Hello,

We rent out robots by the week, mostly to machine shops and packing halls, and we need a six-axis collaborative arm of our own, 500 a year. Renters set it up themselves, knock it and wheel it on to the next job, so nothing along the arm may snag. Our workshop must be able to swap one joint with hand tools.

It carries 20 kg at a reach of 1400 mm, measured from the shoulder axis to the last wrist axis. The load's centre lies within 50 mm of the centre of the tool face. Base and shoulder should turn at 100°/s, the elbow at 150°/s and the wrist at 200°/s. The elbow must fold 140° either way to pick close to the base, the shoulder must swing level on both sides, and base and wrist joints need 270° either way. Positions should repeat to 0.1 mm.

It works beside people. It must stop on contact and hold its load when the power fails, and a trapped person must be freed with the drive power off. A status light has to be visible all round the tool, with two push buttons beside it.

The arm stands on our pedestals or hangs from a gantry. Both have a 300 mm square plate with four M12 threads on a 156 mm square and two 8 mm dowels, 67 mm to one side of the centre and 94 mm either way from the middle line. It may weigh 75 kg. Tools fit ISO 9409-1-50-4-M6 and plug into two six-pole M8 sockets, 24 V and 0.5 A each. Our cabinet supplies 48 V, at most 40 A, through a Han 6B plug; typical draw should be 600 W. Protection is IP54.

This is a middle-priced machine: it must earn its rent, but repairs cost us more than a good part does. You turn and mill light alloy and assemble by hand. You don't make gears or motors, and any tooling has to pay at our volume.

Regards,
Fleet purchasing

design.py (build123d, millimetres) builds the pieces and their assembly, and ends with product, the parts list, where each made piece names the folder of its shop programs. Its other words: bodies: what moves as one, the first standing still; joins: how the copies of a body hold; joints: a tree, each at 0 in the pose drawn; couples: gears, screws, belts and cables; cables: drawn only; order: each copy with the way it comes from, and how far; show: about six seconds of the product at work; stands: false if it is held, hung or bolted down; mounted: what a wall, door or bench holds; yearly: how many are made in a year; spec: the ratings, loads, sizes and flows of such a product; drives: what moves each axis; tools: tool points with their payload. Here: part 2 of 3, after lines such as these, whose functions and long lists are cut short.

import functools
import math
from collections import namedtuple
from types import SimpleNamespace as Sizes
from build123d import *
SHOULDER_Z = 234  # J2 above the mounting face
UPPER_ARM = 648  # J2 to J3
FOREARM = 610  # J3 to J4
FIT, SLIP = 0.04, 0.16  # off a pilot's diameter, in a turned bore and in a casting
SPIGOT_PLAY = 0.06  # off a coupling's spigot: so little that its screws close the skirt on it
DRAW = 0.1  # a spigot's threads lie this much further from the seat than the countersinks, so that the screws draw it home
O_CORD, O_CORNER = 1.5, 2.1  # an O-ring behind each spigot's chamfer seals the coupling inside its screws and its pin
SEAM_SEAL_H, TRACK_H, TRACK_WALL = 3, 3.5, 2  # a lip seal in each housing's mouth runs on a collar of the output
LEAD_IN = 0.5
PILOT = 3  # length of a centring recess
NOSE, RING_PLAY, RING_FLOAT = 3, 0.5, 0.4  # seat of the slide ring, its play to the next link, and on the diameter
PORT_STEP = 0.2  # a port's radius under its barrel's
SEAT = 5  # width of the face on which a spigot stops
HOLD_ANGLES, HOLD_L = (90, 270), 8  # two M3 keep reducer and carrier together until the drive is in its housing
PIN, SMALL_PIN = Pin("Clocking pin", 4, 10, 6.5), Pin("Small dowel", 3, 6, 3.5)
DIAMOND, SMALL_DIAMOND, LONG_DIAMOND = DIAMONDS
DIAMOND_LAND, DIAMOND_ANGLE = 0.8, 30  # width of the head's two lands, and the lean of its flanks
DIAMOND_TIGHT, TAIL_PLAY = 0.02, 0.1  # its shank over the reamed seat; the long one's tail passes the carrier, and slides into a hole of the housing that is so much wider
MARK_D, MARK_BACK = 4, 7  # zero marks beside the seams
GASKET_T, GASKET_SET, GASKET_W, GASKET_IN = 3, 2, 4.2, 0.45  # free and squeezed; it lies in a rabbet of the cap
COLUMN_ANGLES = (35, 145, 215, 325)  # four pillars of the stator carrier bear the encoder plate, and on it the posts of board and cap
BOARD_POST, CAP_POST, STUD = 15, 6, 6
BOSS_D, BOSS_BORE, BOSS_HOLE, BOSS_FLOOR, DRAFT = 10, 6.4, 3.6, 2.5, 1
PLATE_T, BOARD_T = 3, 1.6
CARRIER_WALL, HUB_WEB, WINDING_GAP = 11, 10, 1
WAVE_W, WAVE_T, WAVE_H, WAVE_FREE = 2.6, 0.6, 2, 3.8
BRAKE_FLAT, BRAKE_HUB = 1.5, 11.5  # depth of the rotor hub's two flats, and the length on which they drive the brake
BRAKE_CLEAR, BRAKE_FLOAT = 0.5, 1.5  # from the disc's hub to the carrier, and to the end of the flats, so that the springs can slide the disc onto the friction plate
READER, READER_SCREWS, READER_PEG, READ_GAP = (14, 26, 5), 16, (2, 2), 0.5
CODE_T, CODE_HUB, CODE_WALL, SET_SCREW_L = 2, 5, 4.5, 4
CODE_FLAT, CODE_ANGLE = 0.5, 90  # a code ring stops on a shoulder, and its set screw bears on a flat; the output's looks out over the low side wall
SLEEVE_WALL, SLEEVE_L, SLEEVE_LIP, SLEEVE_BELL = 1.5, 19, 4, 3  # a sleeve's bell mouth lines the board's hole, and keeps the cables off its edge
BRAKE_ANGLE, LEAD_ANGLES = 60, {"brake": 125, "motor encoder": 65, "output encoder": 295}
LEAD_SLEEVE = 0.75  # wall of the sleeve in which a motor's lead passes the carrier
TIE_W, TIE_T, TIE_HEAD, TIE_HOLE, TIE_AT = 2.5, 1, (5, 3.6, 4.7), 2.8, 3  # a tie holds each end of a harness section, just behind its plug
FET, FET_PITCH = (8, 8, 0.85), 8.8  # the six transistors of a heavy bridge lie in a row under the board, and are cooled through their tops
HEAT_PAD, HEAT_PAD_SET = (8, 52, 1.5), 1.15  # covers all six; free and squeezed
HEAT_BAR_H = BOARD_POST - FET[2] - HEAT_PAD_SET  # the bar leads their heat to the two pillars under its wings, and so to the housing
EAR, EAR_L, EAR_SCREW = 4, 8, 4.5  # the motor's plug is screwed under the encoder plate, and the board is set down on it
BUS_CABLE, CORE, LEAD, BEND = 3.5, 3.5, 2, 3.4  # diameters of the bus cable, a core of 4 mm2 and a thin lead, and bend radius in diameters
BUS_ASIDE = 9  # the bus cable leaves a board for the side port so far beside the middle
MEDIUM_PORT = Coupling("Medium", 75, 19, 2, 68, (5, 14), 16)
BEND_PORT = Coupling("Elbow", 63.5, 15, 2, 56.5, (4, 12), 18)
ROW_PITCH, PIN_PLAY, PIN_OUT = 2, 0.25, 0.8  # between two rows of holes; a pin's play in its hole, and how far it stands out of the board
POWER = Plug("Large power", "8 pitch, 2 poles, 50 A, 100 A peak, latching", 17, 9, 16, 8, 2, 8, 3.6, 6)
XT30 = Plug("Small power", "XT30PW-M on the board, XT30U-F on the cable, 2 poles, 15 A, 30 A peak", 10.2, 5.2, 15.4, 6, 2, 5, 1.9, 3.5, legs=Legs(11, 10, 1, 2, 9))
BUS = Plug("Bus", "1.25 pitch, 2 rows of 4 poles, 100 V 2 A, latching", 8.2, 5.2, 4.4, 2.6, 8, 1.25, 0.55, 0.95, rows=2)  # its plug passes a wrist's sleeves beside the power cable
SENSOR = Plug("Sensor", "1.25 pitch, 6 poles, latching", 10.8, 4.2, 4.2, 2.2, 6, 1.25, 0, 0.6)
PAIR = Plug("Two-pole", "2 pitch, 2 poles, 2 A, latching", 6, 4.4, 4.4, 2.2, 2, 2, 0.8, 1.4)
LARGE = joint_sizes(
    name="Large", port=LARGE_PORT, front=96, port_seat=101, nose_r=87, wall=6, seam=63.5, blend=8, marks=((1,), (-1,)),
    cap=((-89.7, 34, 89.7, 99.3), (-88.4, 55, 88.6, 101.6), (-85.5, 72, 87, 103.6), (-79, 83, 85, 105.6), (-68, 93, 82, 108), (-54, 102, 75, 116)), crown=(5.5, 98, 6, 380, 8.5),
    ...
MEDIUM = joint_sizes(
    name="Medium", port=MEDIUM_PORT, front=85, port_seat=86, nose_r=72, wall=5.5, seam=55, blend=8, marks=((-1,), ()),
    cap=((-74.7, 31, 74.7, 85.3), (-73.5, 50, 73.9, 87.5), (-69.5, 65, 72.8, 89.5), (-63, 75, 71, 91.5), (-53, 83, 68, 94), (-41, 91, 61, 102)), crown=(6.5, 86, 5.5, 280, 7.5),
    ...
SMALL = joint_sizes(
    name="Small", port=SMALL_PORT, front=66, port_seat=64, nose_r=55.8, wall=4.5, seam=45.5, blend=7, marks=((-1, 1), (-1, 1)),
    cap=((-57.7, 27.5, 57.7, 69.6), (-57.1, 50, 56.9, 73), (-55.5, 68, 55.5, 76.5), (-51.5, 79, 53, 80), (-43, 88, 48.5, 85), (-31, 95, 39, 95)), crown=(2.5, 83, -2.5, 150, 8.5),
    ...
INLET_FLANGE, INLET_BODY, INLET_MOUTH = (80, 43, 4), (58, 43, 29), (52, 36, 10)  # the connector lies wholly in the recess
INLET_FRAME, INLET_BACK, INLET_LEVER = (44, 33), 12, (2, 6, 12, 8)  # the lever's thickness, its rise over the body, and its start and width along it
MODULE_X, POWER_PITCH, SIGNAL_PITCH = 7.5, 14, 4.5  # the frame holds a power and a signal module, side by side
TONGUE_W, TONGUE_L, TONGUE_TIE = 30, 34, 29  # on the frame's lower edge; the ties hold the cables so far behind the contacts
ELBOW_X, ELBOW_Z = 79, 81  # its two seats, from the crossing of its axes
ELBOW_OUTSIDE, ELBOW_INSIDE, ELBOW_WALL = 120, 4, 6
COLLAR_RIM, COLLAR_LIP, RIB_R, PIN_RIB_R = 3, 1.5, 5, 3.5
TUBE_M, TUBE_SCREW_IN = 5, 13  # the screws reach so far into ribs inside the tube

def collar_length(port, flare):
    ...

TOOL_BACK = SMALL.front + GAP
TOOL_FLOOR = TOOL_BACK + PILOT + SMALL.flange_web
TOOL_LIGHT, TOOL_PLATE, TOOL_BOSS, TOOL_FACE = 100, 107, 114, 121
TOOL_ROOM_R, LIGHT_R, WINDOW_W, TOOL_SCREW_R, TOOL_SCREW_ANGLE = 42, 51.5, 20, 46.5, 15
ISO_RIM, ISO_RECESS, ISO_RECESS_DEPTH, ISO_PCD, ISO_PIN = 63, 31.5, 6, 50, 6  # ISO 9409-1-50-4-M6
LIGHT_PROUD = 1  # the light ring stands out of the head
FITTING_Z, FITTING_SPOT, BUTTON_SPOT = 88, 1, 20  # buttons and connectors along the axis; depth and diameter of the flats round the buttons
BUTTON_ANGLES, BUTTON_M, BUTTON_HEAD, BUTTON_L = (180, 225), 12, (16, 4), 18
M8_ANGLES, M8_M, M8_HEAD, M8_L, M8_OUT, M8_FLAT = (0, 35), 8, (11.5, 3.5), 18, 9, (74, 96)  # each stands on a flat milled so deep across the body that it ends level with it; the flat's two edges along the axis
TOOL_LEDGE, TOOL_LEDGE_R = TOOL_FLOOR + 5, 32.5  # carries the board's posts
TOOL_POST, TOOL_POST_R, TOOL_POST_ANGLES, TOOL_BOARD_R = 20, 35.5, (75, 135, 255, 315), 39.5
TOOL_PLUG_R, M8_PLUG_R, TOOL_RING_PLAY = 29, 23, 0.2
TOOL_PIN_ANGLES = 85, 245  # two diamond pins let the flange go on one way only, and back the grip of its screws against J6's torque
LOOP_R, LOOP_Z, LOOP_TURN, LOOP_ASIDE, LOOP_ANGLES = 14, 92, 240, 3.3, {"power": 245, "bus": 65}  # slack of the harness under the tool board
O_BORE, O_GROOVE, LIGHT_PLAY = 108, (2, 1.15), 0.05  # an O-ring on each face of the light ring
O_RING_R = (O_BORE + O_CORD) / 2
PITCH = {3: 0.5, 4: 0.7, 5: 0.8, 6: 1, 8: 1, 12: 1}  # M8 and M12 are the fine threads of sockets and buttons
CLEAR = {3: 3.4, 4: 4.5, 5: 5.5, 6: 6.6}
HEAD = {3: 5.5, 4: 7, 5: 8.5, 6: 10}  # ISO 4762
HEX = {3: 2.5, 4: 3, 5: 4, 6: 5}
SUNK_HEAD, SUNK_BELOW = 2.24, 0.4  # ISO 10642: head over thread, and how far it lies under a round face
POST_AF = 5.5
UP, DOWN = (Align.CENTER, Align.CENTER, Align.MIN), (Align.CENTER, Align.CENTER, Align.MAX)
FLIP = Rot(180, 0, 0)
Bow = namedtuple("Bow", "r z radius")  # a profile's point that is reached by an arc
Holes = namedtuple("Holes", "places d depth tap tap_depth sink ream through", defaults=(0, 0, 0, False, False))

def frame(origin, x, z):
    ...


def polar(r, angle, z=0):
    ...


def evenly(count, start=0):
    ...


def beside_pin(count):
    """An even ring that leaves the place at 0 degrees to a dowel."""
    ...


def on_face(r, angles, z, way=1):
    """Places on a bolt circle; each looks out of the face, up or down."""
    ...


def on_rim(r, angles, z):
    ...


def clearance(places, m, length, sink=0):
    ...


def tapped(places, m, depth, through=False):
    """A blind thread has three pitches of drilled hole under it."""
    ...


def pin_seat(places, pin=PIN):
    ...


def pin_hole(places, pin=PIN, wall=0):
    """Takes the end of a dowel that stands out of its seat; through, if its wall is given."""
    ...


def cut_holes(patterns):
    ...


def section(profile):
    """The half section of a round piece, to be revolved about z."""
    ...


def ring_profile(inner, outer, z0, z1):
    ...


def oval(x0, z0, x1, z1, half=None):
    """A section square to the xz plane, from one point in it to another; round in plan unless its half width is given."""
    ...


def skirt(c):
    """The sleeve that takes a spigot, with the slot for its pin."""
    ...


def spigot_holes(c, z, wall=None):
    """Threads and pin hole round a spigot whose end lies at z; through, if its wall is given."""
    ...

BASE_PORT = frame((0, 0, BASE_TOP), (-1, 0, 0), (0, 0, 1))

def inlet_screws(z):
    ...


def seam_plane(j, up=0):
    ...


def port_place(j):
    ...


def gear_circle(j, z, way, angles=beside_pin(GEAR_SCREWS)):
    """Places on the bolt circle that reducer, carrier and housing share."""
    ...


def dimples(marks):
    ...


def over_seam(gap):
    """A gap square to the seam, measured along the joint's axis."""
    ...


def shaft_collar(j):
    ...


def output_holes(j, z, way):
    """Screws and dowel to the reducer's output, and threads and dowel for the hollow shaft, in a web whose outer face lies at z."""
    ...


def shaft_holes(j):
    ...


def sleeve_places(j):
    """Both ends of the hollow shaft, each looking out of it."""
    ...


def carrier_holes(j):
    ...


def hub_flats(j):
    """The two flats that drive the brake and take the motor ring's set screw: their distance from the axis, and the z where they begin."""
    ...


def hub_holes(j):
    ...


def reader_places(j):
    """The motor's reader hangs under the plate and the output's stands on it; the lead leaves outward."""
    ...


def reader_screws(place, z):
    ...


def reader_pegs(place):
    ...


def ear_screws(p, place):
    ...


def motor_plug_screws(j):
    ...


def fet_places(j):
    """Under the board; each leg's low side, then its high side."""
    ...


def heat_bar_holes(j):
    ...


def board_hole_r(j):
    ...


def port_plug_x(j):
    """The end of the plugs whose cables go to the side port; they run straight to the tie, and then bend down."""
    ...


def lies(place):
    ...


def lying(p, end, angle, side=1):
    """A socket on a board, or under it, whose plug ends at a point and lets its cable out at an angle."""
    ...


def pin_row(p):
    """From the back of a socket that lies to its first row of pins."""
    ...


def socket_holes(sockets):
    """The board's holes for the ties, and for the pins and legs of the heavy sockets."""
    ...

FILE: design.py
def drive_sockets(j):
    """Kind and place on the board of each socket; its mouth looks along z. All lie on top but the motor's, which hangs under the rim."""
    shaft, port = board_hole_r(j) + TIE_AT + 4.5, port_plug_x(j)
    return {"power, shaft": lying(j.power, (-4, shaft), 270), "bus, shaft": lying(BUS, (4, -shaft), 90),
            "power, port": lying(j.power, (port, j.power.w / 2 - 1), 0), "bus, port": lying(BUS, (port, -BUS_ASIDE), 0),
            "motor": (j.motor.plug, frame((-j.motor.lead_r, 0, 0), (0, 1, 0), (0, 0, -1))),
            **{use: lying(PAIR if use == "brake" else SENSOR, polar(j.lead_rim - BEND * LEAD, angle), angle) for use, angle in LEAD_ANGLES.items()}}


def tie_places(sockets):
    """Kind of plug, and the place on the cable behind it."""
    return [(p, place * Pos(0, 0, p.socket + p.grip + TIE_AT)) for p, place in sockets.values() if p in TIED]


def tie_span(p):
    return max(TIED[p] + 1.2, 6)


def tie_sides(ties):
    return [(place * Pos(s * tie_span(p) / 2, 0)).position for p, place in ties for s in (1, -1)]


def tie_holes(ties):
    return [Vector(at.X, at.Y) for at in tie_sides(ties)]


SIZES = {j.name: j for j in (LARGE, MEDIUM, SMALL)}
POWER_CABLE = {"Large": 7, "Medium": 7, "Small": 4.5}  # pairs of 4 and 1.5 mm2
TIED = {POWER: POWER_CABLE["Large"], XT30: POWER_CABLE["Small"], BUS: BUS_CABLE}  # the thickest cable of each plug


# ================================================================ elbow bend, tubes, collars
ELBOW_MARK = frame((ELBOW_X - MARK_BACK, PORT_STEP - MEDIUM_PORT.r, 0), (1, 0, 0), (0, -1, 0))  # faces J3's zero mark
ELBOW_PORTS = [(MEDIUM_PORT, frame((ELBOW_X, 0, 0), (0, 0, 1), (1, 0, 0))), (BEND_PORT, frame((0, 0, ELBOW_Z), (-1, 0, 0), (0, 0, 1)))]


def elbow_loft(wall=0, short=0):
    """Ovals that fan out from the inner corner, from the round of J3 to the smaller round of the forearm."""
    big, small = MEDIUM_PORT.r - PORT_STEP - wall, BEND_PORT.r - PORT_STEP - wall

    def along(share, x, z, radius):
        first, bow, last = ELBOW_X - short - x - radius, radius * math.pi / 2, ELBOW_Z - short - z - radius
        s = share * (first + bow + last)
        turn = min(max(s - first, 0), bow) / radius
        return x + radius * (1 - math.sin(turn)) + max(first - s, 0), z + radius * (1 - math.cos(turn)) + max(s - first - bow, 0)

    shares = [k / 12 for k in range(13)]
    return Solid.make_loft([oval(*along(t, -small, -big, ELBOW_OUTSIDE - wall), *along(t, small, big, ELBOW_INSIDE + wall - short), big + (small - big) * t * t * (3 - 2 * t)) for t in shares])


def elbow_room(past=0):
    with BuildPart() as room:
        add(elbow_loft(ELBOW_WALL, SEAT))
        fillet(room.faces().filter_by(GeomType.PLANE).edges(), 2)
        for c, place in ELBOW_PORTS:
            with Locations(place * Pos(0, 0, -SEAT - 1)):
                Cylinder(c.spigot - SEAT, SEAT + 2 + past, align=UP)
    return room.part


def make_elbow():
    with BuildPart() as elbow:
        add(elbow_loft())
        for c, place in ELBOW_PORTS:
            add(place * skirt(c))
        add(elbow_room(), mode=Mode.SUBTRACT)
        add(dimples([ELBOW_MARK]), mode=Mode.SUBTRACT)
    return elbow.part


def tube_section(t):
    """An extrusion with round ribs inside for the screws, and a smaller one for the dowel at each end."""
    with BuildSketch() as bore:
        Circle(t.r - t.wall)
        with PolarLocations(t.screw_r, t.ribs, beside_pin(t.ribs)[0]):
            Circle(RIB_R, mode=Mode.SUBTRACT)
        with Locations((t.screw_r, 0)):
            Circle(PIN_RIB_R, mode=Mode.SUBTRACT)
        fillet(bore.vertices().filter_by(lambda v: abs(math.hypot(v.X, v.Y) - t.r + t.wall) < 0.01), 2)
    return bore.sketch


def tube_profile(t):
    pilot, step = t.r - COLLAR_LIP - FIT / 2, PILOT + 0.1
    return [(0, 0), (pilot, 0, LEAD_IN), (pilot, step), (t.r, step), (t.r, t.length - step), (pilot, t.length - step), (pilot, t.length, LEAD_IN), (0, t.length)]


def tube_holes(t):
    ends = (0, -1), (t.length, 1)
    return [tapped(on_face(t.screw_r, beside_pin(t.ribs), *end), TUBE_M, TUBE_SCREW_IN + 2) for end in ends] + [pin_seat(on_face(t.screw_r, [0], *end), DIAMOND) for end in ends]


def make_tube(t):
    with BuildPart() as tube:
        revolve(section(tube_profile(t)), Axis.Z)
        extrude(tube_section(t), amount=t.length, mode=Mode.SUBTRACT)
        cut_holes(tube_holes(t))
    return tube.part


def collar_floor(k):
    return collar_length(k.port, k.flare) - PILOT - k.web


def collar_mouth(k):
    return max(k.port.spigot - 12, k.tube.screw_r + 5)


def collar_profile(k):
    c, t = k.port, k.tube
    rim, end, r = c.length + RING_PLAY, collar_length(c, k.flare), c.spigot - SPIGOT_PLAY / 2
    flat = [(t.r + k.flare, rim + COLLAR_RIM)] if t.r + k.flare < c.r else []
    return [(collar_mouth(k), 0, LEAD_IN), (r, 0, O_CORNER), (r, rim), (c.r, rim), (c.r, rim + COLLAR_RIM), *flat, Bow(t.r, end, k.flare), (t.r - COLLAR_LIP, end, 0.3), (t.r - COLLAR_LIP, end - PILOT),
            (t.screw_r - RIB_R - 1, end - PILOT, 1), (t.screw_r - RIB_R - 1, collar_floor(k), 1), (collar_mouth(k), collar_floor(k))]


def collar_holes(k):
    return [clearance(on_face(k.tube.screw_r, beside_pin(k.tube.ribs), collar_floor(k), -1), TUBE_M, k.web), pin_hole(on_face(k.tube.screw_r, [0], collar_floor(k) + k.web), DIAMOND)]


def make_collar(k):
    with BuildPart() as collar:
        revolve(section(collar_profile(k)), Axis.Z)
        cut_holes(collar_holes(k) + spigot_holes(k.port, 0, k.port.spigot - collar_mouth(k)))
    return collar.part


# ================================================================ tool head (z outward from J5, x down)
def tool_body_profile():
    """It has no band, so its own back shuts the slide ring in."""
    bore, track, tip, back = shaft_collar(SMALL) / 2, SMALL.seal[0] / 2, SMALL.front - TRACK_H, TOOL_BACK - RING_PLAY + TOOL_RING_PLAY
    return [(bore, TOOL_BACK + PILOT, LEAD_IN), (SMALL.gear.output_d / 2, TOOL_BACK + PILOT), (SMALL.gear.output_d / 2, TOOL_BACK, LEAD_IN),
            (track - TRACK_WALL, TOOL_BACK), (track - TRACK_WALL, tip), (track, tip, 1), (track, back), (SMALL.r, back, 0.3), (SMALL.r, TOOL_LIGHT, 0.3),
            (TOOL_ROOM_R, TOOL_LIGHT, LEAD_IN), (TOOL_ROOM_R, TOOL_LEDGE), (TOOL_LEDGE_R, TOOL_LEDGE), (TOOL_LEDGE_R, TOOL_FLOOR), (bore, TOOL_FLOOR, LEAD_IN)]


def tool_body_holes():
    return [*output_holes(SMALL, TOOL_FLOOR, 1), tapped(on_face(TOOL_POST_R, TOOL_POST_ANGLES, TOOL_LEDGE), 3, STUD + 1), tapped(on_face(TOOL_SCREW_R, evenly(6, TOOL_SCREW_ANGLE), TOOL_LIGHT), 4, 8),
            pin_seat(on_face(TOOL_SCREW_R, TOOL_PIN_ANGLES, TOOL_LIGHT), DIAMOND)]


def fitting_places(angles):
    """The connectors stand deeper than the buttons."""
    return [p for a in angles for p in on_rim(SMALL.r - (M8_OUT if a in M8_ANGLES else FITTING_SPOT), [a], FITTING_Z)]


def fitting_holes():
    return [tapped(fitting_places(angles), m, SMALL.r - depth - TOOL_ROOM_R, True) for angles, m, depth in ((BUTTON_ANGLES, BUTTON_M, FITTING_SPOT), (M8_ANGLES, M8_M, M8_OUT))]


def o_ring_groove(z, way):
    """Its section, sunk into the face at z."""
    return section(ring_profile(O_RING_R - O_GROOVE[0] / 2, O_RING_R + O_GROOVE[0] / 2, z, z + way * O_GROOVE[1]))


def make_tool_body():
    with BuildPart() as body:
        revolve(section(tool_body_profile()), Axis.Z)
        revolve(o_ring_groove(TOOL_LIGHT, -1), Axis.Z, mode=Mode.SUBTRACT)
        cut_holes(tool_body_holes())
        cut_holes(fitting_holes())
        with Locations(*fitting_places(BUTTON_ANGLES)):
            Cylinder(BUTTON_SPOT / 2, 2 * FITTING_SPOT, align=UP, mode=Mode.SUBTRACT)
        with Locations(*[p * Pos(sum(M8_FLAT) / 2 - FITTING_Z, 0, 0) for p in fitting_places(M8_ANGLES)]):
            Box(M8_FLAT[1] - M8_FLAT[0], 2 * SMALL.r, 2 * M8_OUT, align=UP, mode=Mode.SUBTRACT)
    return body.part


def light_ring_profile():
    return ring_profile(LIGHT_R, SMALL.r + LIGHT_PROUD, TOOL_LIGHT + LIGHT_PLAY, TOOL_PLATE - LIGHT_PLAY)


def make_light_ring():
    with BuildPart() as ring:
        revolve(section(light_ring_profile()), Axis.Z)
    return ring.part


def tool_flange_profile():
    pilot, recess = TOOL_ROOM_R - FIT / 2, TOOL_FACE - ISO_RECESS_DEPTH
    return [(0, TOOL_PLATE), (pilot - 2, TOOL_PLATE), (pilot - 2, TOOL_LIGHT - 2), (pilot, TOOL_LIGHT - 2, LEAD_IN), (pilot, TOOL_LIGHT), (LIGHT_R - 0.1, TOOL_LIGHT, LEAD_IN), (LIGHT_R - 0.1, TOOL_PLATE), (SMALL.r, TOOL_PLATE, 0.3),
            (SMALL.r, TOOL_BOSS, 1), (ISO_RIM / 2, TOOL_BOSS), (ISO_RIM / 2, TOOL_FACE, LEAD_IN), (ISO_RECESS / 2, TOOL_FACE, LEAD_IN), (ISO_RECESS / 2, recess), (0, recess)]


TOOL_SCREW_SEAT, TOOL_SCREW_WELL = TOOL_BOSS - 4.5, 8


def tool_flange_holes():
    screws = on_face(TOOL_SCREW_R, evenly(6, TOOL_SCREW_ANGLE), TOOL_BOSS)
    return [clearance(screws, 4, TOOL_BOSS - TOOL_LIGHT), tapped(on_face(ISO_PCD / 2, evenly(4, 45), TOOL_FACE), 6, 8), Holes(on_face(ISO_PCD / 2, [180], TOOL_FACE), ISO_PIN, 7, ream=True),
            pin_hole(on_face(TOOL_SCREW_R, TOOL_PIN_ANGLES, TOOL_LIGHT, -1), DIAMOND)]


def make_tool_flange():
    with BuildPart() as flange:
        revolve(section(tool_flange_profile()), Axis.Z)
        revolve(o_ring_groove(TOOL_PLATE, 1), Axis.Z, mode=Mode.SUBTRACT)
        cut_holes(tool_flange_holes())
        with Locations(*on_face(TOOL_SCREW_R, evenly(6, TOOL_SCREW_ANGLE), TOOL_SCREW_SEAT)):
            Cylinder(TOOL_SCREW_WELL / 2, SEAT, align=UP, mode=Mode.SUBTRACT)
        with Locations(*on_face(TOOL_SCREW_R, evenly(6, TOOL_SCREW_ANGLE + 30), TOOL_PLATE - 1)):  # windows from the lamps to the ring
            Box(WINDOW_W, WINDOW_W, 2 * SEAT, align=DOWN, mode=Mode.SUBTRACT)
    return flange.part


def make_tool_board():
    with BuildPart() as board:
        with BuildSketch():
            Circle(TOOL_BOARD_R)
            with Locations(*[polar(TOOL_POST_R, a) for a in TOOL_POST_ANGLES]):
                Circle(1.6, mode=Mode.SUBTRACT)
            add(socket_holes(tool_sockets()), mode=Mode.SUBTRACT)
        extrude(amount=BOARD_T)
    return board.part


def tool_loop(use, turn):
    """A point of a cable's loop, seen along the axis, and its heading there."""
    start = LOOP_ANGLES[use]
    return polar(LOOP_R, start) + polar(LOOP_R - LOOP_ASIDE, start + 90) + polar(LOOP_R, start - 90 + turn), start + turn


def tool_sockets():
    """All are under the board; the harness's two lie at the ends of their loops."""
    kinds, ends = [(PAIR, TOOL_PLUG_R, a) for a in BUTTON_ANGLES] + [(SENSOR, M8_PLUG_R, a) for a in M8_ANGLES], [(use, kind, *tool_loop(use, LOOP_TURN)) for use, kind in (("power", XT30), ("bus", BUS))]
    return {**{use: lying(kind, at + polar(TIE_AT + TIE_W / 2, heading), heading + 180, -1) for use, kind, at, heading in ends},
            **{name: (kind, frame(polar(r, a), polar(1, a + 90), (0, 0, -1))) for name, (kind, r, a) in zip(("button 1", "button 2", "socket 1", "socket 2"), kinds)}}


# ================================================================ bought units
GEAR_GAP, GEAR_COVER, SEAL_W, SEAL_H = 0.45, 9, 3.5, 4


def gear_stations(j):
    """Pitch radius; z of the teeth's two ends, of the rollers and of the flexspline's brim; the rollers' half diagonal."""
    g = j.gear
    teeth = j.z_output + 2.2 * g.m + 3
    return g.size * 1.27, teeth, teeth + 0.4 * g.size, j.z_gear - g.flange / 2, j.z_gear + g.depth - GEAR_COVER, g.size / 10


def hold_screws(j):
    """Their tips stop short of the housing's seat."""
    return gear_circle(j, j.z_seat - 0.5 - HOLD_L, -1, HOLD_ANGLES)


def make_reducer_case(j):
    """Outer ring of the crossed roller bearing, with the mounting flange and the input cover."""
    g, (_, _, _, rollers, brim, half) = j.gear, gear_stations(j)
    body, room, bore, end = (g.body - FIT / 2) / 2, g.output_d / 2 + GEAR_GAP, g.shaft / 2 + GEAR_GAP, j.z_gear + g.depth
    with BuildPart() as case:
        revolve(section([(room + 2, -j.front), (body, -j.front, 0.8), (body, j.z_gear - g.flange), (g.od / 2, j.z_gear - g.flange, LEAD_IN), (g.od / 2, j.z_gear, LEAD_IN), (body, j.z_gear), (body, end, 0.8),
                         (g.shaft / 2 + SEAL_W, end), (g.shaft / 2 + SEAL_W, end - SEAL_H), (bore, end - SEAL_H), (bore, brim), (room, brim), (room, rollers + half - GEAR_GAP), (room + half - GEAR_GAP, rollers), (room, rollers - half + GEAR_GAP),
                         (room, SEAL_H - j.front), (room + 2, SEAL_H - j.front)]), Axis.Z)
        face = lambda *angles: gear_circle(j, j.z_gear - g.flange, -1, *angles)
        cut_holes([clearance(face(), g.m, g.flange), pin_hole(face([0]), LONG_DIAMOND, g.flange), clearance(face(HOLD_ANGLES), 3, g.flange)])
        with Locations(*hold_screws(j)):
            Cylinder(HEAD[3] / 2 + 0.5, g.flange, align=UP, mode=Mode.SUBTRACT)
    return case.part


def reducer_threads(j):
    g = j.gear
    return [Holes(on_face(r, angles, z, way), m, 2.2 * m, m, 2.2 * m) for r, angles, z, way, m in ((g.output_pcd / 2, evenly(g.output_count), j.z_output, -1, g.m), (g.input_pcd / 2, evenly(6, 30), j.z_input, 1, g.input_m))]


def reducer_pin(j):
    return pin_hole(on_face(j.gear.output_pcd / 2, [180 / j.gear.output_count], j.z_output, -1), DIAMOND)


def make_reducer_output(j):
    """Circular spline and inner ring of the crossed roller bearing."""
    # The fine teeth are left smooth
    g, (pitch, first, last, rollers, _, half) = j.gear, gear_stations(j)
    bore, r = g.shaft / 2 + GEAR_GAP, (g.output_d - FIT / 2) / 2
    with BuildPart() as output:
        revolve(section([(bore, j.z_output), (r, j.z_output, LEAD_IN), (r, rollers - half - 0.2), (r - half - 0.2, rollers), (r, rollers + half + 0.2), (r, last), (pitch + 0.2, last), (pitch + 0.2, first - 1), (bore, first - 1)]), Axis.Z)
        cut_holes([reducer_threads(j)[0], reducer_pin(j)])
    return output.part


def make_crossed_rollers(j):
    r, (_, _, _, z, _, half) = j.gear.output_d / 2, gear_stations(j)
    with BuildPart() as rollers:
        revolve(section([(r - half, z), (r, z - half), (r + half, z), (r, z + half)]), Axis.Z)
    return rollers.part


def make_flexspline(j):
    (pitch, first, _, _, brim, _), wall, edge = gear_stations(j), j.gear.size / 50, j.gear.output_d / 2 + GEAR_GAP
    with BuildPart() as hat:
        revolve(section([(pitch - wall, first), (pitch, first), (pitch, brim - 2), (edge, brim - 2), (edge, brim), (pitch - wall, brim, 1)]), Axis.Z)
    return hat.part


def make_wave_generator(j):
    """Hollow input shaft with the cam and its thin bearing."""
    # The cam is oval, and the shaft runs in two bearings of the unit; drawn round and without them
    g, (pitch, first, last, *_) = j.gear, gear_stations(j)
    step, pilot, cam = j.z_gear + g.depth + 0.4, (g.input_d - FIT / 2) / 2, pitch - g.size / 50 - 0.2
    with BuildPart() as shaft:
        revolve(section([(g.bore / 2, j.z_output + 1), (g.shaft / 2, j.z_output + 1), (g.shaft / 2, first), (cam, first, LEAD_IN), (cam, last, LEAD_IN), (g.shaft / 2, last), (g.shaft / 2, step), (pilot, step), (pilot, j.z_input, LEAD_IN), (g.bore / 2, j.z_input)]), Axis.Z)
        cut_holes(reducer_threads(j)[1:])
    return shaft.part


def make_lip_seal(j, output):
    """Its lip presses on the output ring or on the input shaft."""
    g = j.gear
    lip, seat, back, way = (g.output_d / 2, g.output_d / 2 + GEAR_GAP + 2, -j.front, 1) if output else (g.shaft / 2, g.shaft / 2 + SEAL_W, j.z_gear + g.depth, -1)
    with BuildPart() as seal:
        revolve(section([(r, back + way * z) for r, z in ((lip + 0.5, 0), (seat, 0), (seat, SEAL_H), (seat - 0.7, SEAL_H), (seat - 0.7, 1), (lip + 1.1, 1), (lip + 0.9, SEAL_H - 0.5), (lip - 0.13 * (seat - lip), SEAL_H - 1))]), Axis.Z)
    return seal.part


def make_seam_seal(j):
    """Its lip points outward, against splash and dust, and is drawn a little into its track."""
    lip, seat, web = j.seal[0] / 2, j.seal[1] / 2, SEAM_SEAL_H - 0.8
    with BuildPart() as seal:
        revolve(section([(r, z - j.front) for r, z in ((seat, 0), (seat, SEAM_SEAL_H), (lip + 1, SEAM_SEAL_H), (lip - 0.3, 1), (lip + 0.5, 0.5), (lip + 1.6, web), (seat - 0.8, web), (seat - 0.8, 0))]), Axis.Z)
    return seal.part


def make_stator(j):
    m = j.motor
    with BuildPart() as stack:
        revolve(section(ring_profile(m.gap_d / 2, m.od / 2, j.z_stack, j.z_stack + m.stack)), Axis.Z)
        with Locations(*on_face(m.gap_d / 2, evenly(m.slots, 5), j.z_stack)):
            Box(2.4, 1.2, m.stack, align=UP, mode=Mode.SUBTRACT)
    return stack.part


def make_windings(j):
    m = j.motor
    with BuildPart() as windings:
        for z, way in ((j.z_stack, -1), (j.z_stack + m.stack, 1)):
            inner, outer, end = m.gap_d / 2 + 1.3, m.od / 2 - 2.5, z + way * m.winding
            revolve(section([(inner, z), (outer, z), (outer, end, 1.2), (inner, end, 1.2)]), Axis.Z)
    return windings.part


def make_rotor(j):
    m = j.motor
    with BuildPart() as rotor:
        revolve(section(ring_profile(m.bore / 2, m.gap_d / 2 - 0.6, j.z_stack - 2, j.z_rotor_end)), Axis.Z)
        with Locations(*on_face(m.gap_d / 2 - 0.6, evenly(m.poles, 5), j.z_stack - 2)):
            Box(4, 0.6, m.stack + 4, align=UP, mode=Mode.SUBTRACT)
    return rotor.part


BRAKE_PLATE, BRAKE_DISC = 2, 3


def brake_screws(j, z):
    return on_face(j.brake.pcd / 2, evenly(3, BRAKE_ANGLE + 30), z)


def brake_screw_z(j):
    return j.z_brake + j.brake.length - j.brake.screw[0] - 0.5


def make_brake_body(j):
    """Friction plate, armature and coil, tied by three sleeves."""
    b, z, bore = j.brake, j.z_brake, j.rotor_bearing[0] / 2 + 5
    with BuildPart() as body:
        revolve(section(ring_profile(bore, b.od / 2, z, z + BRAKE_PLATE)), Axis.Z)
        armature = z + BRAKE_PLATE + BRAKE_DISC + 0.2
        revolve(section([(bore, armature), (b.od / 2, armature), (b.od / 2, armature + 2.5), (b.od / 2 - 1, armature + 2.5), (b.od / 2 - 1, armature + 2.8), (b.od / 2, armature + 2.8), (b.od / 2, z + b.length, 0.4), (bore, z + b.length)]), Axis.Z)
        with Locations(*brake_screws(j, z + 1)):
            Cylinder(CLEAR[b.screw[0]] / 2 + 1, BRAKE_PLATE + BRAKE_DISC, align=UP)
        cut_holes([clearance(brake_screws(j, brake_screw_z(j)), b.screw[0], b.length)])
        with Locations(*brake_screws(j, brake_screw_z(j))):
            Cylinder(HEAD[b.screw[0]] / 2 + 0.3, b.length, align=UP, mode=Mode.SUBTRACT)
    return body.part


def make_brake_disc(j):
    """Its hub has a bore with two flats, and floats on the rotor hub."""
    z, hub, rim, flat, start = j.z_brake + BRAKE_PLATE + 0.1, j.rotor_bearing[0] / 2 + 4, j.brake.pcd / 2 - 4, hub_flats(j)[0], j.z_brake + BRAKE_CLEAR
    with BuildPart() as disc:
        revolve(section([(0, start), (hub, start), (hub, z), (rim, z), (rim, z + BRAKE_DISC), (hub, z + BRAKE_DISC), (hub, start + BRAKE_HUB), (0, start + BRAKE_HUB)]), Axis.Z)
        with BuildSketch(Plane.XY.offset(start)):
            Circle(j.rotor_bearing[0] / 2)
            Rectangle(2 * flat + FIT, 2 * hub, mode=Mode.INTERSECT)
        extrude(amount=BRAKE_HUB, mode=Mode.SUBTRACT)
    return disc.part


def set_screw_place(bore):
    return on_rim(bore / 2 + CODE_WALL, [0], CODE_T + CODE_HUB / 2)[0]


def make_code_ring(j, bore):
    """Its magnet track lies at z = 0, its hub above."""
    with BuildPart() as ring:
        revolve(section([(bore / 2, 0), (j.code_r, 0), (j.code_r, CODE_T), (bore / 2 + CODE_WALL, CODE_T), (bore / 2 + CODE_WALL, CODE_T + CODE_HUB, 0.3), (bore / 2, CODE_T + CODE_HUB)]), Axis.Z)
        cut_holes([tapped([set_screw_place(bore)], 3, CODE_WALL, True)])
    return ring.part


def make_reader():
    with BuildPart() as reader:
        with BuildSketch():
            RectangleRounded(READER[0], READER[1], 2)
        extrude(amount=READER[2])
        cut_holes([clearance(reader_screws(Location(), READER[2]), 3, READER[2])])
        with Locations(*reader_pegs(Location())):
            Cylinder((READER_PEG[0] - FIT) / 2, READER_PEG[1], align=DOWN)
    return reader.part


def make_bearing_ring(size, outer):
    """The sizes with a bore of 30 or more show their row of balls as a rib in a groove."""
    d, od, width = size
    r, mid = (d + 0.32 * (od - d)) / 2 + 0.2 * outer, width / 2
    balls = [(r, mid - 1.6 - 0.1 * outer), Bow(r, mid + 1.6 + 0.1 * outer, -1.7 - 0.1 * outer)] if d >= 30 else []
    with BuildPart() as ring:
        revolve(section([(r, 0), *balls, (r, width), *([(od / 2, width, 0.3), (od / 2, 0, 0.3)] if outer else [(d / 2, width), (d / 2, 0)])]), Axis.Z)
    return ring.part


def make_wave_spring(j):
    """Three waves, drawn 0.2 higher than their gap."""
    r, high = j.rotor_bearing[1] / 2 - 0.2, WAVE_H + 0.2
    with BuildPart() as spring:
        revolve(section(ring_profile(r - WAVE_W, r, 0, high)), Axis.Z)
        for z, start in ((WAVE_T, 0), (0, 60)):
            with Locations(*on_face(r - 2, evenly(3, start), z)):
                Box(12, 0.95 * r, high - WAVE_T, align=UP, mode=Mode.SUBTRACT)
    return spring.part


def make_lead_sleeve(j):
    with BuildPart() as sleeve:
        revolve(section(ring_profile(j.motor.lead / 2, j.motor.lead / 2 + LEAD_SLEEVE - 0.05, -CARRIER_WALL - 0.5, 0.5)), Axis.Z)
    return sleeve.part


def make_heat_pad():
    with BuildPart() as pad:
        Box(*HEAT_PAD, align=UP)
    return pad.part


def make_transistor():
    with BuildPart() as transistor:
        Box(*FET, align=DOWN)
    return transistor.part


def make_cable_tie(p):
    """Closed round the cable and through the board, with its tail cut off."""
    half, top, bottom = (tie_span(p) - TIE_T) / 2, TIED[p] / 2, -p.h / 2 - BOARD_T
    with BuildPart() as tie:
        with BuildSketch():
            for more, mode in ((TIE_T, Mode.ADD), (0, Mode.SUBTRACT)):
                with Locations((0, top - half)):
                    Circle(half + more, mode=mode)
                    Rectangle(2 * (half + more), top - half - bottom + more, align=(Align.CENTER, Align.MAX), mode=mode)
        extrude(amount=TIE_W / 2, both=True)
        with Locations((0, top + TIE_HEAD[1] / 2, 0)):
            Box(*TIE_HEAD)
    return tie.part


def make_o_ring(bore):
    with BuildPart() as ring:
        Torus((bore + O_CORD) / 2, O_CORD / 2)
    return ring.part


def post_thread(length):
    return min(STUD, length - 1.5)


def make_post(length):
    with BuildPart() as post:
        Cylinder(0.59 * POST_AF, length, align=UP)
        chamfer(post.edges().filter_by(GeomType.CIRCLE), 0.08 * POST_AF)
        with BuildSketch():
            RegularPolygon(POST_AF / 2, 6, major_radius=False, rotation=30)
        extrude(amount=length, mode=Mode.INTERSECT)
        with Locations((0, 0, length)):
            Cylinder(1.5, post_thread(length), align=DOWN, mode=Mode.SUBTRACT)
        Cylinder(1.5 - 0.65 * PITCH[3], 1.5 * PITCH[3], align=DOWN)
        with Locations((0, 0, -1.5 * PITCH[3])):
            Cylinder(1.5, STUD - 1.5 * PITCH[3], align=DOWN)
        chamfer(post.edges().group_by(Axis.Z)[0], 0.6 * PITCH[3])
    return post.part


def make_cap_screw(m, length, low=False):
    head = 0.7 * m if low else m
    with BuildPart() as screw:
        revolve(section([(0, -length), (m / 2, -length, 0.12 * m), (m / 2, 0), (HEAD[m] / 2, 0), (HEAD[m] / 2, head, 0.08 * m), (0, head)]), Axis.Z)
        with BuildSketch(Plane.XY.offset(head)):
            RegularPolygon(HEX[m] / 2, 6, major_radius=False)
        extrude(amount=-0.55 * head, mode=Mode.SUBTRACT)
    return screw.part


def make_sunk_screw(m, length):
    r = SUNK_HEAD * m / 2
    with BuildPart() as screw:
        revolve(section([(0, -length), (m / 2, -length, 0.1 * m), (m / 2, m / 2 - r), (r, 0), (0, 0)]), Axis.Z)
        with BuildSketch():
            RegularPolygon(HEX[m - 1] / 2, 6, major_radius=False)
        extrude(amount=-0.44 * m, mode=Mode.SUBTRACT)
    return screw.part


def make_set_screw():
    with BuildPart() as screw:
        revolve(section([(0, -SET_SCREW_L), (1.5, -SET_SCREW_L, 0.36), (1.5, 0), (0, 0)]), Axis.Z)
        with BuildSketch():
            RegularPolygon(0.75, 6, major_radius=False)
        extrude(amount=-1.6, mode=Mode.SUBTRACT)
    return screw.part


def make_pin(p):
    with BuildPart() as pin:
        revolve(section([(0, 0), (p.d / 2, 0, p.d / 10), (p.d / 2, p.length, p.d / 10), (0, p.length)]), Axis.Z)
    return pin.part


def make_diamond_pin(p):
    """A round shank, and a head that bears on two lands. It is set with x along the radius, where it leaves about 0.1 each way."""
    r, head, lean = (p.d + DIAMOND_TIGHT) / 2, (p.d - FIT) / 2, math.tan(math.radians(DIAMOND_ANGLE))
    tip = math.sqrt(head ** 2 - DIAMOND_LAND ** 2 / 4) + DIAMOND_LAND / 2 / lean
    with BuildPart() as pin:
        revolve(section([(0, 0), (r, 0, p.d / 10), (r, p.depth), (head, p.depth), (head, p.length, p.d / 10), (0, p.length)]), Axis.Z)
        with BuildSketch(Plane.XY.offset(p.depth)):
            Circle(p.d)
            Polygon((tip * lean, 0), (0, tip), (-tip * lean, 0), (0, -tip), align=None, mode=Mode.SUBTRACT)
        extrude(amount=p.length - p.depth, mode=Mode.SUBTRACT)
    return pin.part


def keyed(p, less):
    """A plug's section, with one corner cut off so that it goes in one way only."""
    w, h, cut = p.w / 2 - less, p.h / 2 - less, p.h / 4
    with BuildSketch() as outline:
        Polygon((-w, -h), (w, -h), (w, h - cut), (w - cut, h), (-w, h), align=None)
    return outline.sketch


def make_socket(p):
    with BuildPart() as socket:
        Box(p.w, p.h, p.socket, align=UP)
        extrude(Pos(0, 0, p.socket / 2) * keyed(p, 0.6), amount=p.socket, mode=Mode.SUBTRACT)
    return socket.part


def make_angled_socket(p):
    """Its contacts bend down behind the body; a leg in an ear at each side takes the plug's push and pull."""
    back, tip, underside = p.socket - p.legs.body, -p.h / 2 - BOARD_T - PIN_OUT, Plane.XZ.offset(p.h / 2)
    with BuildPart() as socket:
        with Locations((0, 0, back)):
            Box(p.w, p.h, p.legs.body, align=UP)
        with BuildSketch(underside), Locations((0, pin_row(p) + p.legs.ahead)):
            SlotCenterToCenter(p.legs.span, p.legs.ear)
        extrude(amount=-p.h / 2)
        with BuildSketch(underside), Locations((0, pin_row(p) + p.legs.ahead)), GridLocations(p.legs.span, 0, 2, 1):
            Circle((p.legs.hole - PIN_PLAY) / 2)
        extrude(amount=BOARD_T + PIN_OUT)
        extrude(Pos(0, 0, p.socket / 2) * keyed(p, 0.6), amount=p.socket, mode=Mode.SUBTRACT)
        for x in (p.pitch / 2, -p.pitch / 2):
            with BuildLine():
                FilletPolyline((x, 0, back), (x, 0, pin_row(p)), (x, tip, pin_row(p)), radius=p.hole)
            with BuildSketch(Plane.XY.offset(back)), Locations((x, 0)):
                Circle((p.hole - PIN_PLAY) / 2)
            sweep()
    return socket.part


def make_plug(p):
    with BuildPart() as plug:
        extrude(Pos(0, 0, p.socket / 2) * keyed(p, 0.6), amount=p.socket / 2)
        extrude(Pos(0, 0, p.socket) * keyed(p, 0.2), amount=p.grip)
    return plug.part


def ear_threads(p):
    return tapped(ear_screws(p, Pos(0, 0, p.socket + p.grip - EAR) * FLIP), 3, EAR, True)

def make_motor_plug(p):
    with BuildPart() as plug:
        add(make_plug(p))
        with BuildSketch(Plane.XY.offset(p.socket + p.grip)):
            RectangleRounded(p.w + 2 * EAR_L, p.h, 2)
        extrude(amount=-EAR)
        cut_holes([ear_threads(p)])
    return plug.part


def inlet_ties():
    """The cables leave their modules along the tongue, which lies under them."""
    return [(p, frame((x, INLET_FRAME[1] / 2 - BOARD_T - p.h / 2, -INLET_BACK - TONGUE_TIE), (-1, 0, 0), (0, 0, 1))) for p, x in ((POWER, MODULE_X), (BUS, -MODULE_X))]


def make_inlet():
    """Han 6B bulkhead housing with its flange gasket and locking lever, and a frame with two modules and a tongue for the ties."""
    (w, h, length), (lever, rise, start, width) = INLET_BODY, INLET_LEVER
    with BuildPart() as inlet:
        with BuildSketch():
            RectangleRounded(*INLET_FLANGE[:2], 5)
        extrude(amount=INLET_FLANGE[2])
        with BuildSketch():
            RectangleRounded(w, h, 5)
        extrude(amount=length)
        with BuildSketch():
            RectangleRounded(*INLET_FRAME, 1)
        extrude(amount=-INLET_BACK)
        with BuildSketch(Plane.XZ.offset(-INLET_FRAME[1] / 2)):
            with Locations((0, -INLET_BACK)):
                Rectangle(TONGUE_W, TONGUE_L, align=(Align.CENTER, Align.MAX))
            with Locations(*[(at.X, at.Z) for at in tie_sides(inlet_ties())]):
                Circle(TIE_HOLE / 2, mode=Mode.SUBTRACT)
        extrude(amount=BOARD_T)
        with BuildSketch(Plane.XY.offset(length)):
            RectangleRounded(*INLET_MOUTH[:2], 3)
            with Locations((MODULE_X, 0)), GridLocations(0, POWER_PITCH, 1, 2):
                Circle(2, mode=Mode.SUBTRACT)
            with Locations((-MODULE_X, 0)), GridLocations(SIGNAL_PITCH, SIGNAL_PITCH, 2, 6):
                Circle(0.8, mode=Mode.SUBTRACT)
        extrude(amount=-INLET_MOUTH[2], mode=Mode.SUBTRACT)
        with BuildSketch(Plane.XY.offset(start)):
            with Locations((0, rise)):
                RectangleRounded(w + 2 * lever, h / 2 + 2 * rise, 3, align=(Align.CENTER, Align.MAX))
            RectangleRounded(w - 1, h + 2 * (rise - lever), 1, mode=Mode.SUBTRACT)
        extrude(amount=width)
        cut_holes([clearance(inlet_screws(INLET_FLANGE[2]), 4, INLET_FLANGE[2])])
    return inlet.part


def make_button():
    r, high = BUTTON_HEAD[0] / 2, BUTTON_HEAD[1]
    with BuildPart() as button:
        revolve(section([(0, -BUTTON_L), (BUTTON_M / 2, -BUTTON_L, LEAD_IN), (BUTTON_M / 2, 0), (r, 0), (r, high - 1, 0.8), (r - 2.5, high - 1), (r - 2.5, high - 2), (r - 2.8, high - 2), (r - 2.8, high, LEAD_IN), (0, high)]), Axis.Z)
    return button.part


def make_tool_socket():
    """M8 x 1, IEC 61076-2-104."""
    with BuildPart() as socket:
        Cylinder(M8_M / 2, M8_L, align=DOWN)
        Cylinder(M8_M / 2, M8_OUT, align=UP)
        with BuildSketch():
            RegularPolygon(M8_HEAD[0] / 2, 6)
        extrude(amount=M8_HEAD[1])
        with BuildSketch(Plane.XY.offset(M8_OUT)):
            Circle(3)
            with PolarLocations(1.8, 6):
                Circle(0.4, mode=Mode.SUBTRACT)
        extrude(amount=-4, mode=Mode.SUBTRACT)
    return socket.part


# ================================================================ where everything goes
UPPER_X = LARGE.reach + LARGE.front
FORE_X = UPPER_X + MEDIUM.z_flange - ELBOW_X
WRIST = SMALL.reach + SMALL.front
ELBOW_AT, WRIST_AT = SHOULDER_Z + UPPER_ARM, SHOULDER_Z + UPPER_ARM + FOREARM
X, Y, Z = Vector(1, 0, 0), Vector(0, 1, 0), Vector(0, 0, 1)

Joint = namedtuple("Joint", "name size place case output on moves axis speed")
LINKS = ["base", "shoulder", "upper arm", "forearm", "wrist 1", "wrist 2", "tool"]
JOINTS = [Joint(f"J{k + 1}", size, place, LINKS[case], LINKS[2 * k + 1 - case], LINKS[k], LINKS[k + 1], axis, speed) for k, (size, place, case, axis, speed) in enumerate([
    (LARGE, frame((0, 0, SHOULDER_Z), X, Z), 1, Z, 120),
    (LARGE, frame((UPPER_X, 0, SHOULDER_Z), Z, X), 2, X, 120),
    (MEDIUM, frame((UPPER_X, 0, ELBOW_AT), -Z, X), 2, X, 180),
    (SMALL, frame((FORE_X, 0, WRIST_AT), -Z, -X), 3, X, 225),
    (SMALL, frame((FORE_X + WRIST, 0, WRIST_AT), -X, -Z), 4, Z, 225),
    (SMALL, frame((FORE_X + WRIST, 0, WRIST_AT + WRIST), -Z, -X), 5, X, 225)])]
J1, J2, J3, J4, J5, J6 = JOINTS
ELBOW_PLACE = Pos(FORE_X, 0, ELBOW_AT)
TOOL_PLACE = J6.place * FLIP
PORTS = {q.name: q.place * port_place(q.size) for q in JOINTS}
OUTPUT_PORTS = dict(J1=BASE_PORT, J2=PORTS["J1"], J3=ELBOW_PLACE * ELBOW_PORTS[0][1], J4=PORTS["J5"], J5=PORTS["J6"])

PLACES, BODIES, JOINS, CABLES = {}, {name: [] for name in LINKS + [f"{q.name} rotor" for q in JOINTS]}, [], []
DRIVES, COUPLES, SOCKETS = [], [], {}


def spot(place, *point):
    return [round(v, 3) for v in (place * Pos(*point)).position]


def way(place, *direction):
    return [round(v, 5) for v in (place * Pos(*direction)).position - place.position]


def put(piece, body, *places):
    """Records copies of a piece, and gives their names."""
    names = []
    for place in places:
        PLACES.setdefault(piece, []).append(place)
        names.append(f"{piece}-{len(PLACES[piece])}")
    BODIES[body] += names
    return names


def step(copies, place=None, travel=0, sign=1):
    """One step of the assembly; the copies come in along the z of place."""
    return {"put": copies, "from": way(place, 0, 0, sign), "travel": travel} if place is not None else {"put": copies}


def screws(m, length, body, places, travel=None, kind="Screw"):
    return step(put(f"{kind} M{m}x{length}", body, *places), places[0], travel or length + 10)


def group(name, steps):
    return {"group": name, "steps": steps}


def couple(c, place, body, link, sign=1):
    """Brings a link to its coupling: the greased O-ring, the link, the ring of radial screws, tightened crosswise, and the band over them."""
    m, length = c.screw
    heads = [place * p for p in on_rim(c.r - c.band - SUNK_BELOW + DRAW, beside_pin(c.count), c.length / 2 + DRAW)]
    crosswise = [heads[(k // 2 + k % 2 * c.count // 2)] for k in range(c.count)]
    o_ring = step(put(f"{c.name} spigot O-ring", body, place * Pos(0, 0, 0.4 * O_CORD)), place, 30, sign)
    steps = [o_ring, step(link, place, 30, sign), *[step(put(f"Sunk screw M{m}x{length}", body, head), head, length + 3) for head in crosswise]]
    return steps + [{"put": put(f"{c.name} seam band", body, place), "in_place": "opened"}]  # the band is a closed ring, stretched over the link into its groove


def dowels(places, body, host, pin=PIN):
    """Presses a dowel into each seat."""
    pins = put(pin.name, body, *[place * Pos(0, 0, -pin.depth) for place in places])
    JOINS.extend([copy, host, "press"] for copy in pins)
    return step(pins, places[0], pin.length + 5)


def spigot_pin(c, place, body, host):
    return dowels([place * p for p in spigot_holes(c, 0)[1].places], body, host)


def tie(ties, place, body, host):
    closed = [put(f"{p.name} tie", body, place * at)[0] for p, at in ties]
    JOINS.extend([copy, host, "tie"] for copy in closed)
    return {"put": closed, "in_place": "tied"}


def board_with_sockets(name, piece, place, sockets, body):
    """The board, the steps that build it, and the step that plugs each lead in."""
    board = put(piece, body, place)
    build, plug_in = [step(board)], {}
    for use, (kind, at) in sockets.items():
        socket, plug = put(f"{kind.name} socket", body, place * at), put(f"{kind.name} plug", body, place * at)
        JOINS.extend([[socket[0], board[0], "solder"], [plug[0], socket[0], "press"]])  # a plug holds by its latch or its sprung contacts
        out, side = [v * (kind.socket / 2 + 0.5) for v in way(place * at, 0, 0, 1)], 1 if at.position.Z > 0 else -1
        build.append(step(socket, place, 10, side))
        plug_in[use] = {"put": plug, "path": [out, way(place, 0, 0, 60 * side)]} if lies(at) else step(plug, place * at, kind.socket)
        SOCKETS[name, use] = place * at * Pos(0, 0, kind.socket + kind.grip)
    return board[0], group(f"{name} board", build), plug_in


def joint_module(q):
    """Builds one joint aside, all but its cap; gives the steps, and those that close it later."""
    j, at, name, case, rotor_body = q.size, q.place, q.name, q.case, f"{q.name} rotor"
    turned = frame(at.position, way(OUTPUT_PORTS[name], 1, 0, 0), way(at, 0, 0, 1)) if name in OUTPUT_PORTS else at  # the output's own frame
    one = lambda piece, body, place=at: put(f"{j.name} {piece}", body, place)
    level = lambda z: at * Pos(0, 0, z)
    placed = lambda places, place=at: [place * p for p in places]
    posts = lambda length, z: step(put(f"Standoff M3x{length}", case, *placed(on_face(j.column_r, COLUMN_ANGLES, z))), at, 12)

    def bearing(size, z, inner, outer):
        return put(f"Bearing {BEARINGS[size]} inner ring", inner, level(z)) + put(f"Bearing {BEARINGS[size]} outer ring", outer, level(z))

    def code_ring(piece, body, place, bore):
        screw = place * set_screw_place(bore) * Pos(0, 0, SET_SCREW_L - CODE_WALL - CODE_FLAT)
        return [step(one(piece, body, place), at, 40), step(put("Set screw", body, screw), screw, 6)]

    carrier, stator, hub, rotor = one("stator carrier", case), one("stator", case) + one("windings", case), one("rotor hub", rotor_body), one("rotor", rotor_body)
    gear = one("reducer case", case) + one("reducer output", q.output, turned) + one("wave generator", rotor_body) + [copy for piece in ("flexspline", "crossed rollers", "output seal", "input seal") for copy in one(piece, case)]
    shaft_bearing, rotor_bearing = bearing(j.shaft_bearing, j.z_input, q.output, rotor_body), bearing(j.rotor_bearing, j.z_bearing, rotor_body, case)
    board, board_steps, plug_in = board_with_sockets(name, f"{j.name} drive board", level(j.z_board), drive_sockets(j), case)
    plate = [step(one("encoder plate", case, level(j.z_plate)))]
    for place in placed(reader_places(j)):
        plate += [step(put("Encoder reader", case, place), place, 10), screws(3, 8, case, reader_screws(place, READER[2]))]
    if j.heat_bar:
        # Heat paste lies between bar, plate and pillars. At 42 A the bridge loses 19 W, and its transistors run at most 35 K over the carrier
        bar_place = level(j.z_plate + PLATE_T)
        bar, pad = put(j.heat_bar.name, case, bar_place), put("Heat pad", case, bar_place * Pos(j.bridge_x, 0, HEAT_BAR_H))
        plate += [step(bar, at, 20), screws(3, 8, case, [bar_place * p * Pos(0, 0, PLATE_T) for p in heat_bar_holes(j)[0].places]), step(pad, at, 10)]
        transistors = put("Bridge transistor", case, *placed(fet_places(j), level(j.z_board)))
        board_steps["steps"].insert(1, step(transistors, at, 10, -1))
        JOINS.extend([[pad[0], bar[0], "glue"], *[[copy, board, "solder"] for copy in transistors]])
    # The motor's lead is threaded through this sleeve, cut to length and soldered to its plug; it is never bent again
    lead_sleeve = one("lead sleeve", case, at * Pos(-j.motor.lead_r, 0, j.z_brake))
    reducer = [step(gear), group(f"{name} rotor set", [step(hub), step(rotor, at, 80), step(shaft_bearing, at, 40, -1)]), step([f"@{name} rotor set"], at, 40),
               screws(j.gear.input_m, 16, rotor_body, placed(hub_holes(j)[0].places), 70), step(rotor_bearing, at, 60)]
    # The carrier stands on its pillars, so that the wave spring lies in its pocket while the reducer is lowered in and screwed fast
    drive = [step(carrier), dowels(placed(gear_circle(j, j.z_gear, -1, [0])), case, carrier[0], LONG_DIAMOND),
             step(one("wave spring", case, level(j.z_bearing + j.rotor_bearing[2])), at, 100, -1), step(stator, at, 100, -1),
             group(f"{name} reducer set", reducer), step([f"@{name} reducer set"], at, 140, -1), screws(3, HOLD_L, case, placed(hold_screws(j)), 30),
             step(lead_sleeve, at, 50), dowels(placed(carrier_holes(j)["back"][1].places), case, carrier[0], SMALL_PIN),
             step(one("brake body", case) + one("brake disc", rotor_body), at, 40), screws(*j.brake.screw, case, placed(brake_screws(j, brake_screw_z(j)))),
             *code_ring("motor code ring", rotor_body, level(j.z_motor_code) * FLIP, j.code_bores[0]), step(plug_in.pop("motor")["put"], at, 20),
             group(f"{name} encoder plate", plate), step([f"@{name} encoder plate"], at, 20), posts(BOARD_POST, j.z_plate + PLATE_T), screws(3, 8, case, placed(motor_plug_screws(j)))]
    housing, seal, ring = one("housing", case), one("seam seal", case), one("slide ring", case)  # the ring floats on the nose; the next link shuts it in
    flange = one("output flange", q.output, turned) if name in OUTPUT_PORTS else put("Tool body", q.output, TOOL_PLACE)
    web, shaft = output_holes(j, j.z_output - j.flange_web, -1), one("hollow shaft", q.output, turned)
    sleeves = [(one("cable sleeve", q.output, end), end) for end in placed(sleeve_places(j))]
    # The flange takes all its dowels on the press, lying on an anvil, so that no pressing force passes the reducer's bearing
    next_link = spigot_pin(j.port, OUTPUT_PORTS[name], q.output, flange[0]) if name in OUTPUT_PORTS else dowels(placed(tool_body_holes()[-1].places, TOOL_PLACE), q.output, flange[0], DIAMOND)
    pinned = [step(flange), dowels([p * FLIP for p in placed(reducer_pin(j).places, turned)], q.output, flange[0], DIAMOND), dowels(placed(web[3].places, turned), q.output, flange[0], SMALL_DIAMOND), next_link]
    steps = [step(housing), group(f"{name} drive", drive), step([f"@{name} drive"], at, j.front + j.z_board + 10, -1),
             screws(j.gear.m, j.gear.screw, case, placed(gear_circle(j, j.z_gear - j.gear.flange, -1)), 60), step(seal, at, 20, -1), step(ring, at, 20, -1),
             group(f"{name} flange", pinned), step([f"@{name} flange"], at, 20, -1), screws(j.gear.m, j.gear.output_screw, q.output, placed(web[0].places, turned), 45),
             step(shaft, at, j.z_shaft_end - j.z_flange + 30, -1), screws(3, 8, q.output, placed(shaft_holes(j)[0].places, turned)),
             *code_ring("output code ring", q.output, turned * Pos(0, 0, j.z_output_code) * Rot(0, 0, CODE_ANGLE), j.code_bores[1]), *[step(sleeve, end, SLEEVE_L + 6) for sleeve, end in sleeves],
             board_steps, step([f"@{name} board"], at, 50), posts(CAP_POST, j.z_board + BOARD_T), *[plug_in.pop(use) for use in LEAD_ANGLES]]
    cap, gasket = one("cap", case), one("gasket", case, at * Location(seam_plane(j)) * Pos(over_seam(GASKET_IN), 0))
    close = [*plug_in.values(), tie(tie_places(drive_sockets(j)), level(j.z_board), case, board), step(gasket, at, 80), step(cap, at, 80),
             screws(3, 6, case, placed(on_face(j.column_r, COLUMN_ANGLES, j.z_boss + BOSS_FLOOR)), 35, "Sealing screw")]
    JOINS.extend([[stator[0], carrier[0], "glue"], [rotor[0], hub[0], "glue"], [lead_sleeve[0], carrier[0], "glue"], [gasket[0], housing[0], "glue"],
                  [shaft_bearing[1], hub[0], "press"], [rotor_bearing[0], hub[0], "press"], [seal[0], housing[0], "press"], *[[sleeve[0], shaft[0], "snap"] for sleeve, _ in sleeves]])
    DRIVES.append({"joint": name, "by": [stator[0], rotor[0]], "rated": j.rated, "peak": j.peak, "speed": q.speed, "brake": True})
    # With the flexspline held, the output turns the way the rotor does, and takes one turn more than the nominal ratio
    COUPLES.append({"follows": rotor_body, "drive": name, "ratio": (j.gear.ratio + 1) * (1 if case == q.on else -1), "between": [gear[2], gear[1]], "unit": True})
    return group(name, steps), close


def link_tube(name, body, t, *ends):
    """A tube with a collar dowelled and screwed to each end; ends are the collars and their ports."""
    k, port = ends[0]
    tube = put(f"{t.name} tube", body, port * Pos(0, 0, collar_length(k.port, k.flare) - PILOT))
    steps = [step(tube)]
    for k, port in ends:
        collar, (holes, dowel) = put(f"{k.name} collar", body, port), collar_holes(k)
        steps += [dowels([port * p * FLIP for p in dowel.places], body, tube[0], DIAMOND), step(collar, port, 20, -1),
                  screws(TUBE_M, k.web + TUBE_SCREW_IN, body, [port * p for p in holes.places], 70), spigot_pin(k.port, port, body, collar[0])]
    return group(name, steps)


def tool_head():
    at, board_place = TOOL_PLACE, TOOL_PLACE * Pos(0, 0, TOOL_LEDGE + TOOL_POST)
    board, build, plug_in = board_with_sockets("tool", "Tool board", board_place, tool_sockets(), "tool")
    build["steps"] += [*plug_in.values(), tie(tie_places(tool_sockets()), board_place, "tool", board)]  # the harness's loops let it be plugged and tied with the board in hand
    o_ring = lambda z: step(put("O-ring", "tool", at * Pos(0, 0, z)), at, 20)
    sunk = (O_GROOVE[1] - LIGHT_PLAY) / 2
    # Buttons and connectors are screwed in with sealant, and their wires pushed into the plugs afterwards
    fittings = [step(put(piece, "tool", at * p), at * p, 30) for piece, angles in (("Tool button", BUTTON_ANGLES), ("Tool connector", M8_ANGLES)) for p in fitting_places(angles)]
    return [*fittings,
            step(put(f"Standoff M3x{TOOL_POST}", "tool", *[at * p for p in on_face(TOOL_POST_R, TOOL_POST_ANGLES, TOOL_LEDGE)]), at, 35), build, step(["@tool board"], at, 20),
            screws(3, 6, "tool", [at * p for p in on_face(TOOL_POST_R, TOOL_POST_ANGLES, TOOL_LEDGE + TOOL_POST + BOARD_T)]),
            o_ring(TOOL_LIGHT - sunk), step(put("Light ring", "tool", at), at, 20), o_ring(TOOL_PLATE + sunk), step(put("Tool flange", "tool", at), at, 20),
            screws(4, 16, "tool", [at * p for p in on_face(TOOL_SCREW_R, evenly(6, TOOL_SCREW_ANGLE), TOOL_SCREW_SEAT)], kind="Sealing screw")]


BEARINGS = {(20, 32, 7): 6804, (25, 37, 7): 6805, (30, 42, 7): 6806, (35, 47, 7): 6807, (40, 52, 7): 6808}
MODULES = {q.name: joint_module(q) for q in JOINTS}
BEND_TOP = ELBOW_PLACE * ELBOW_PORTS[1][1]
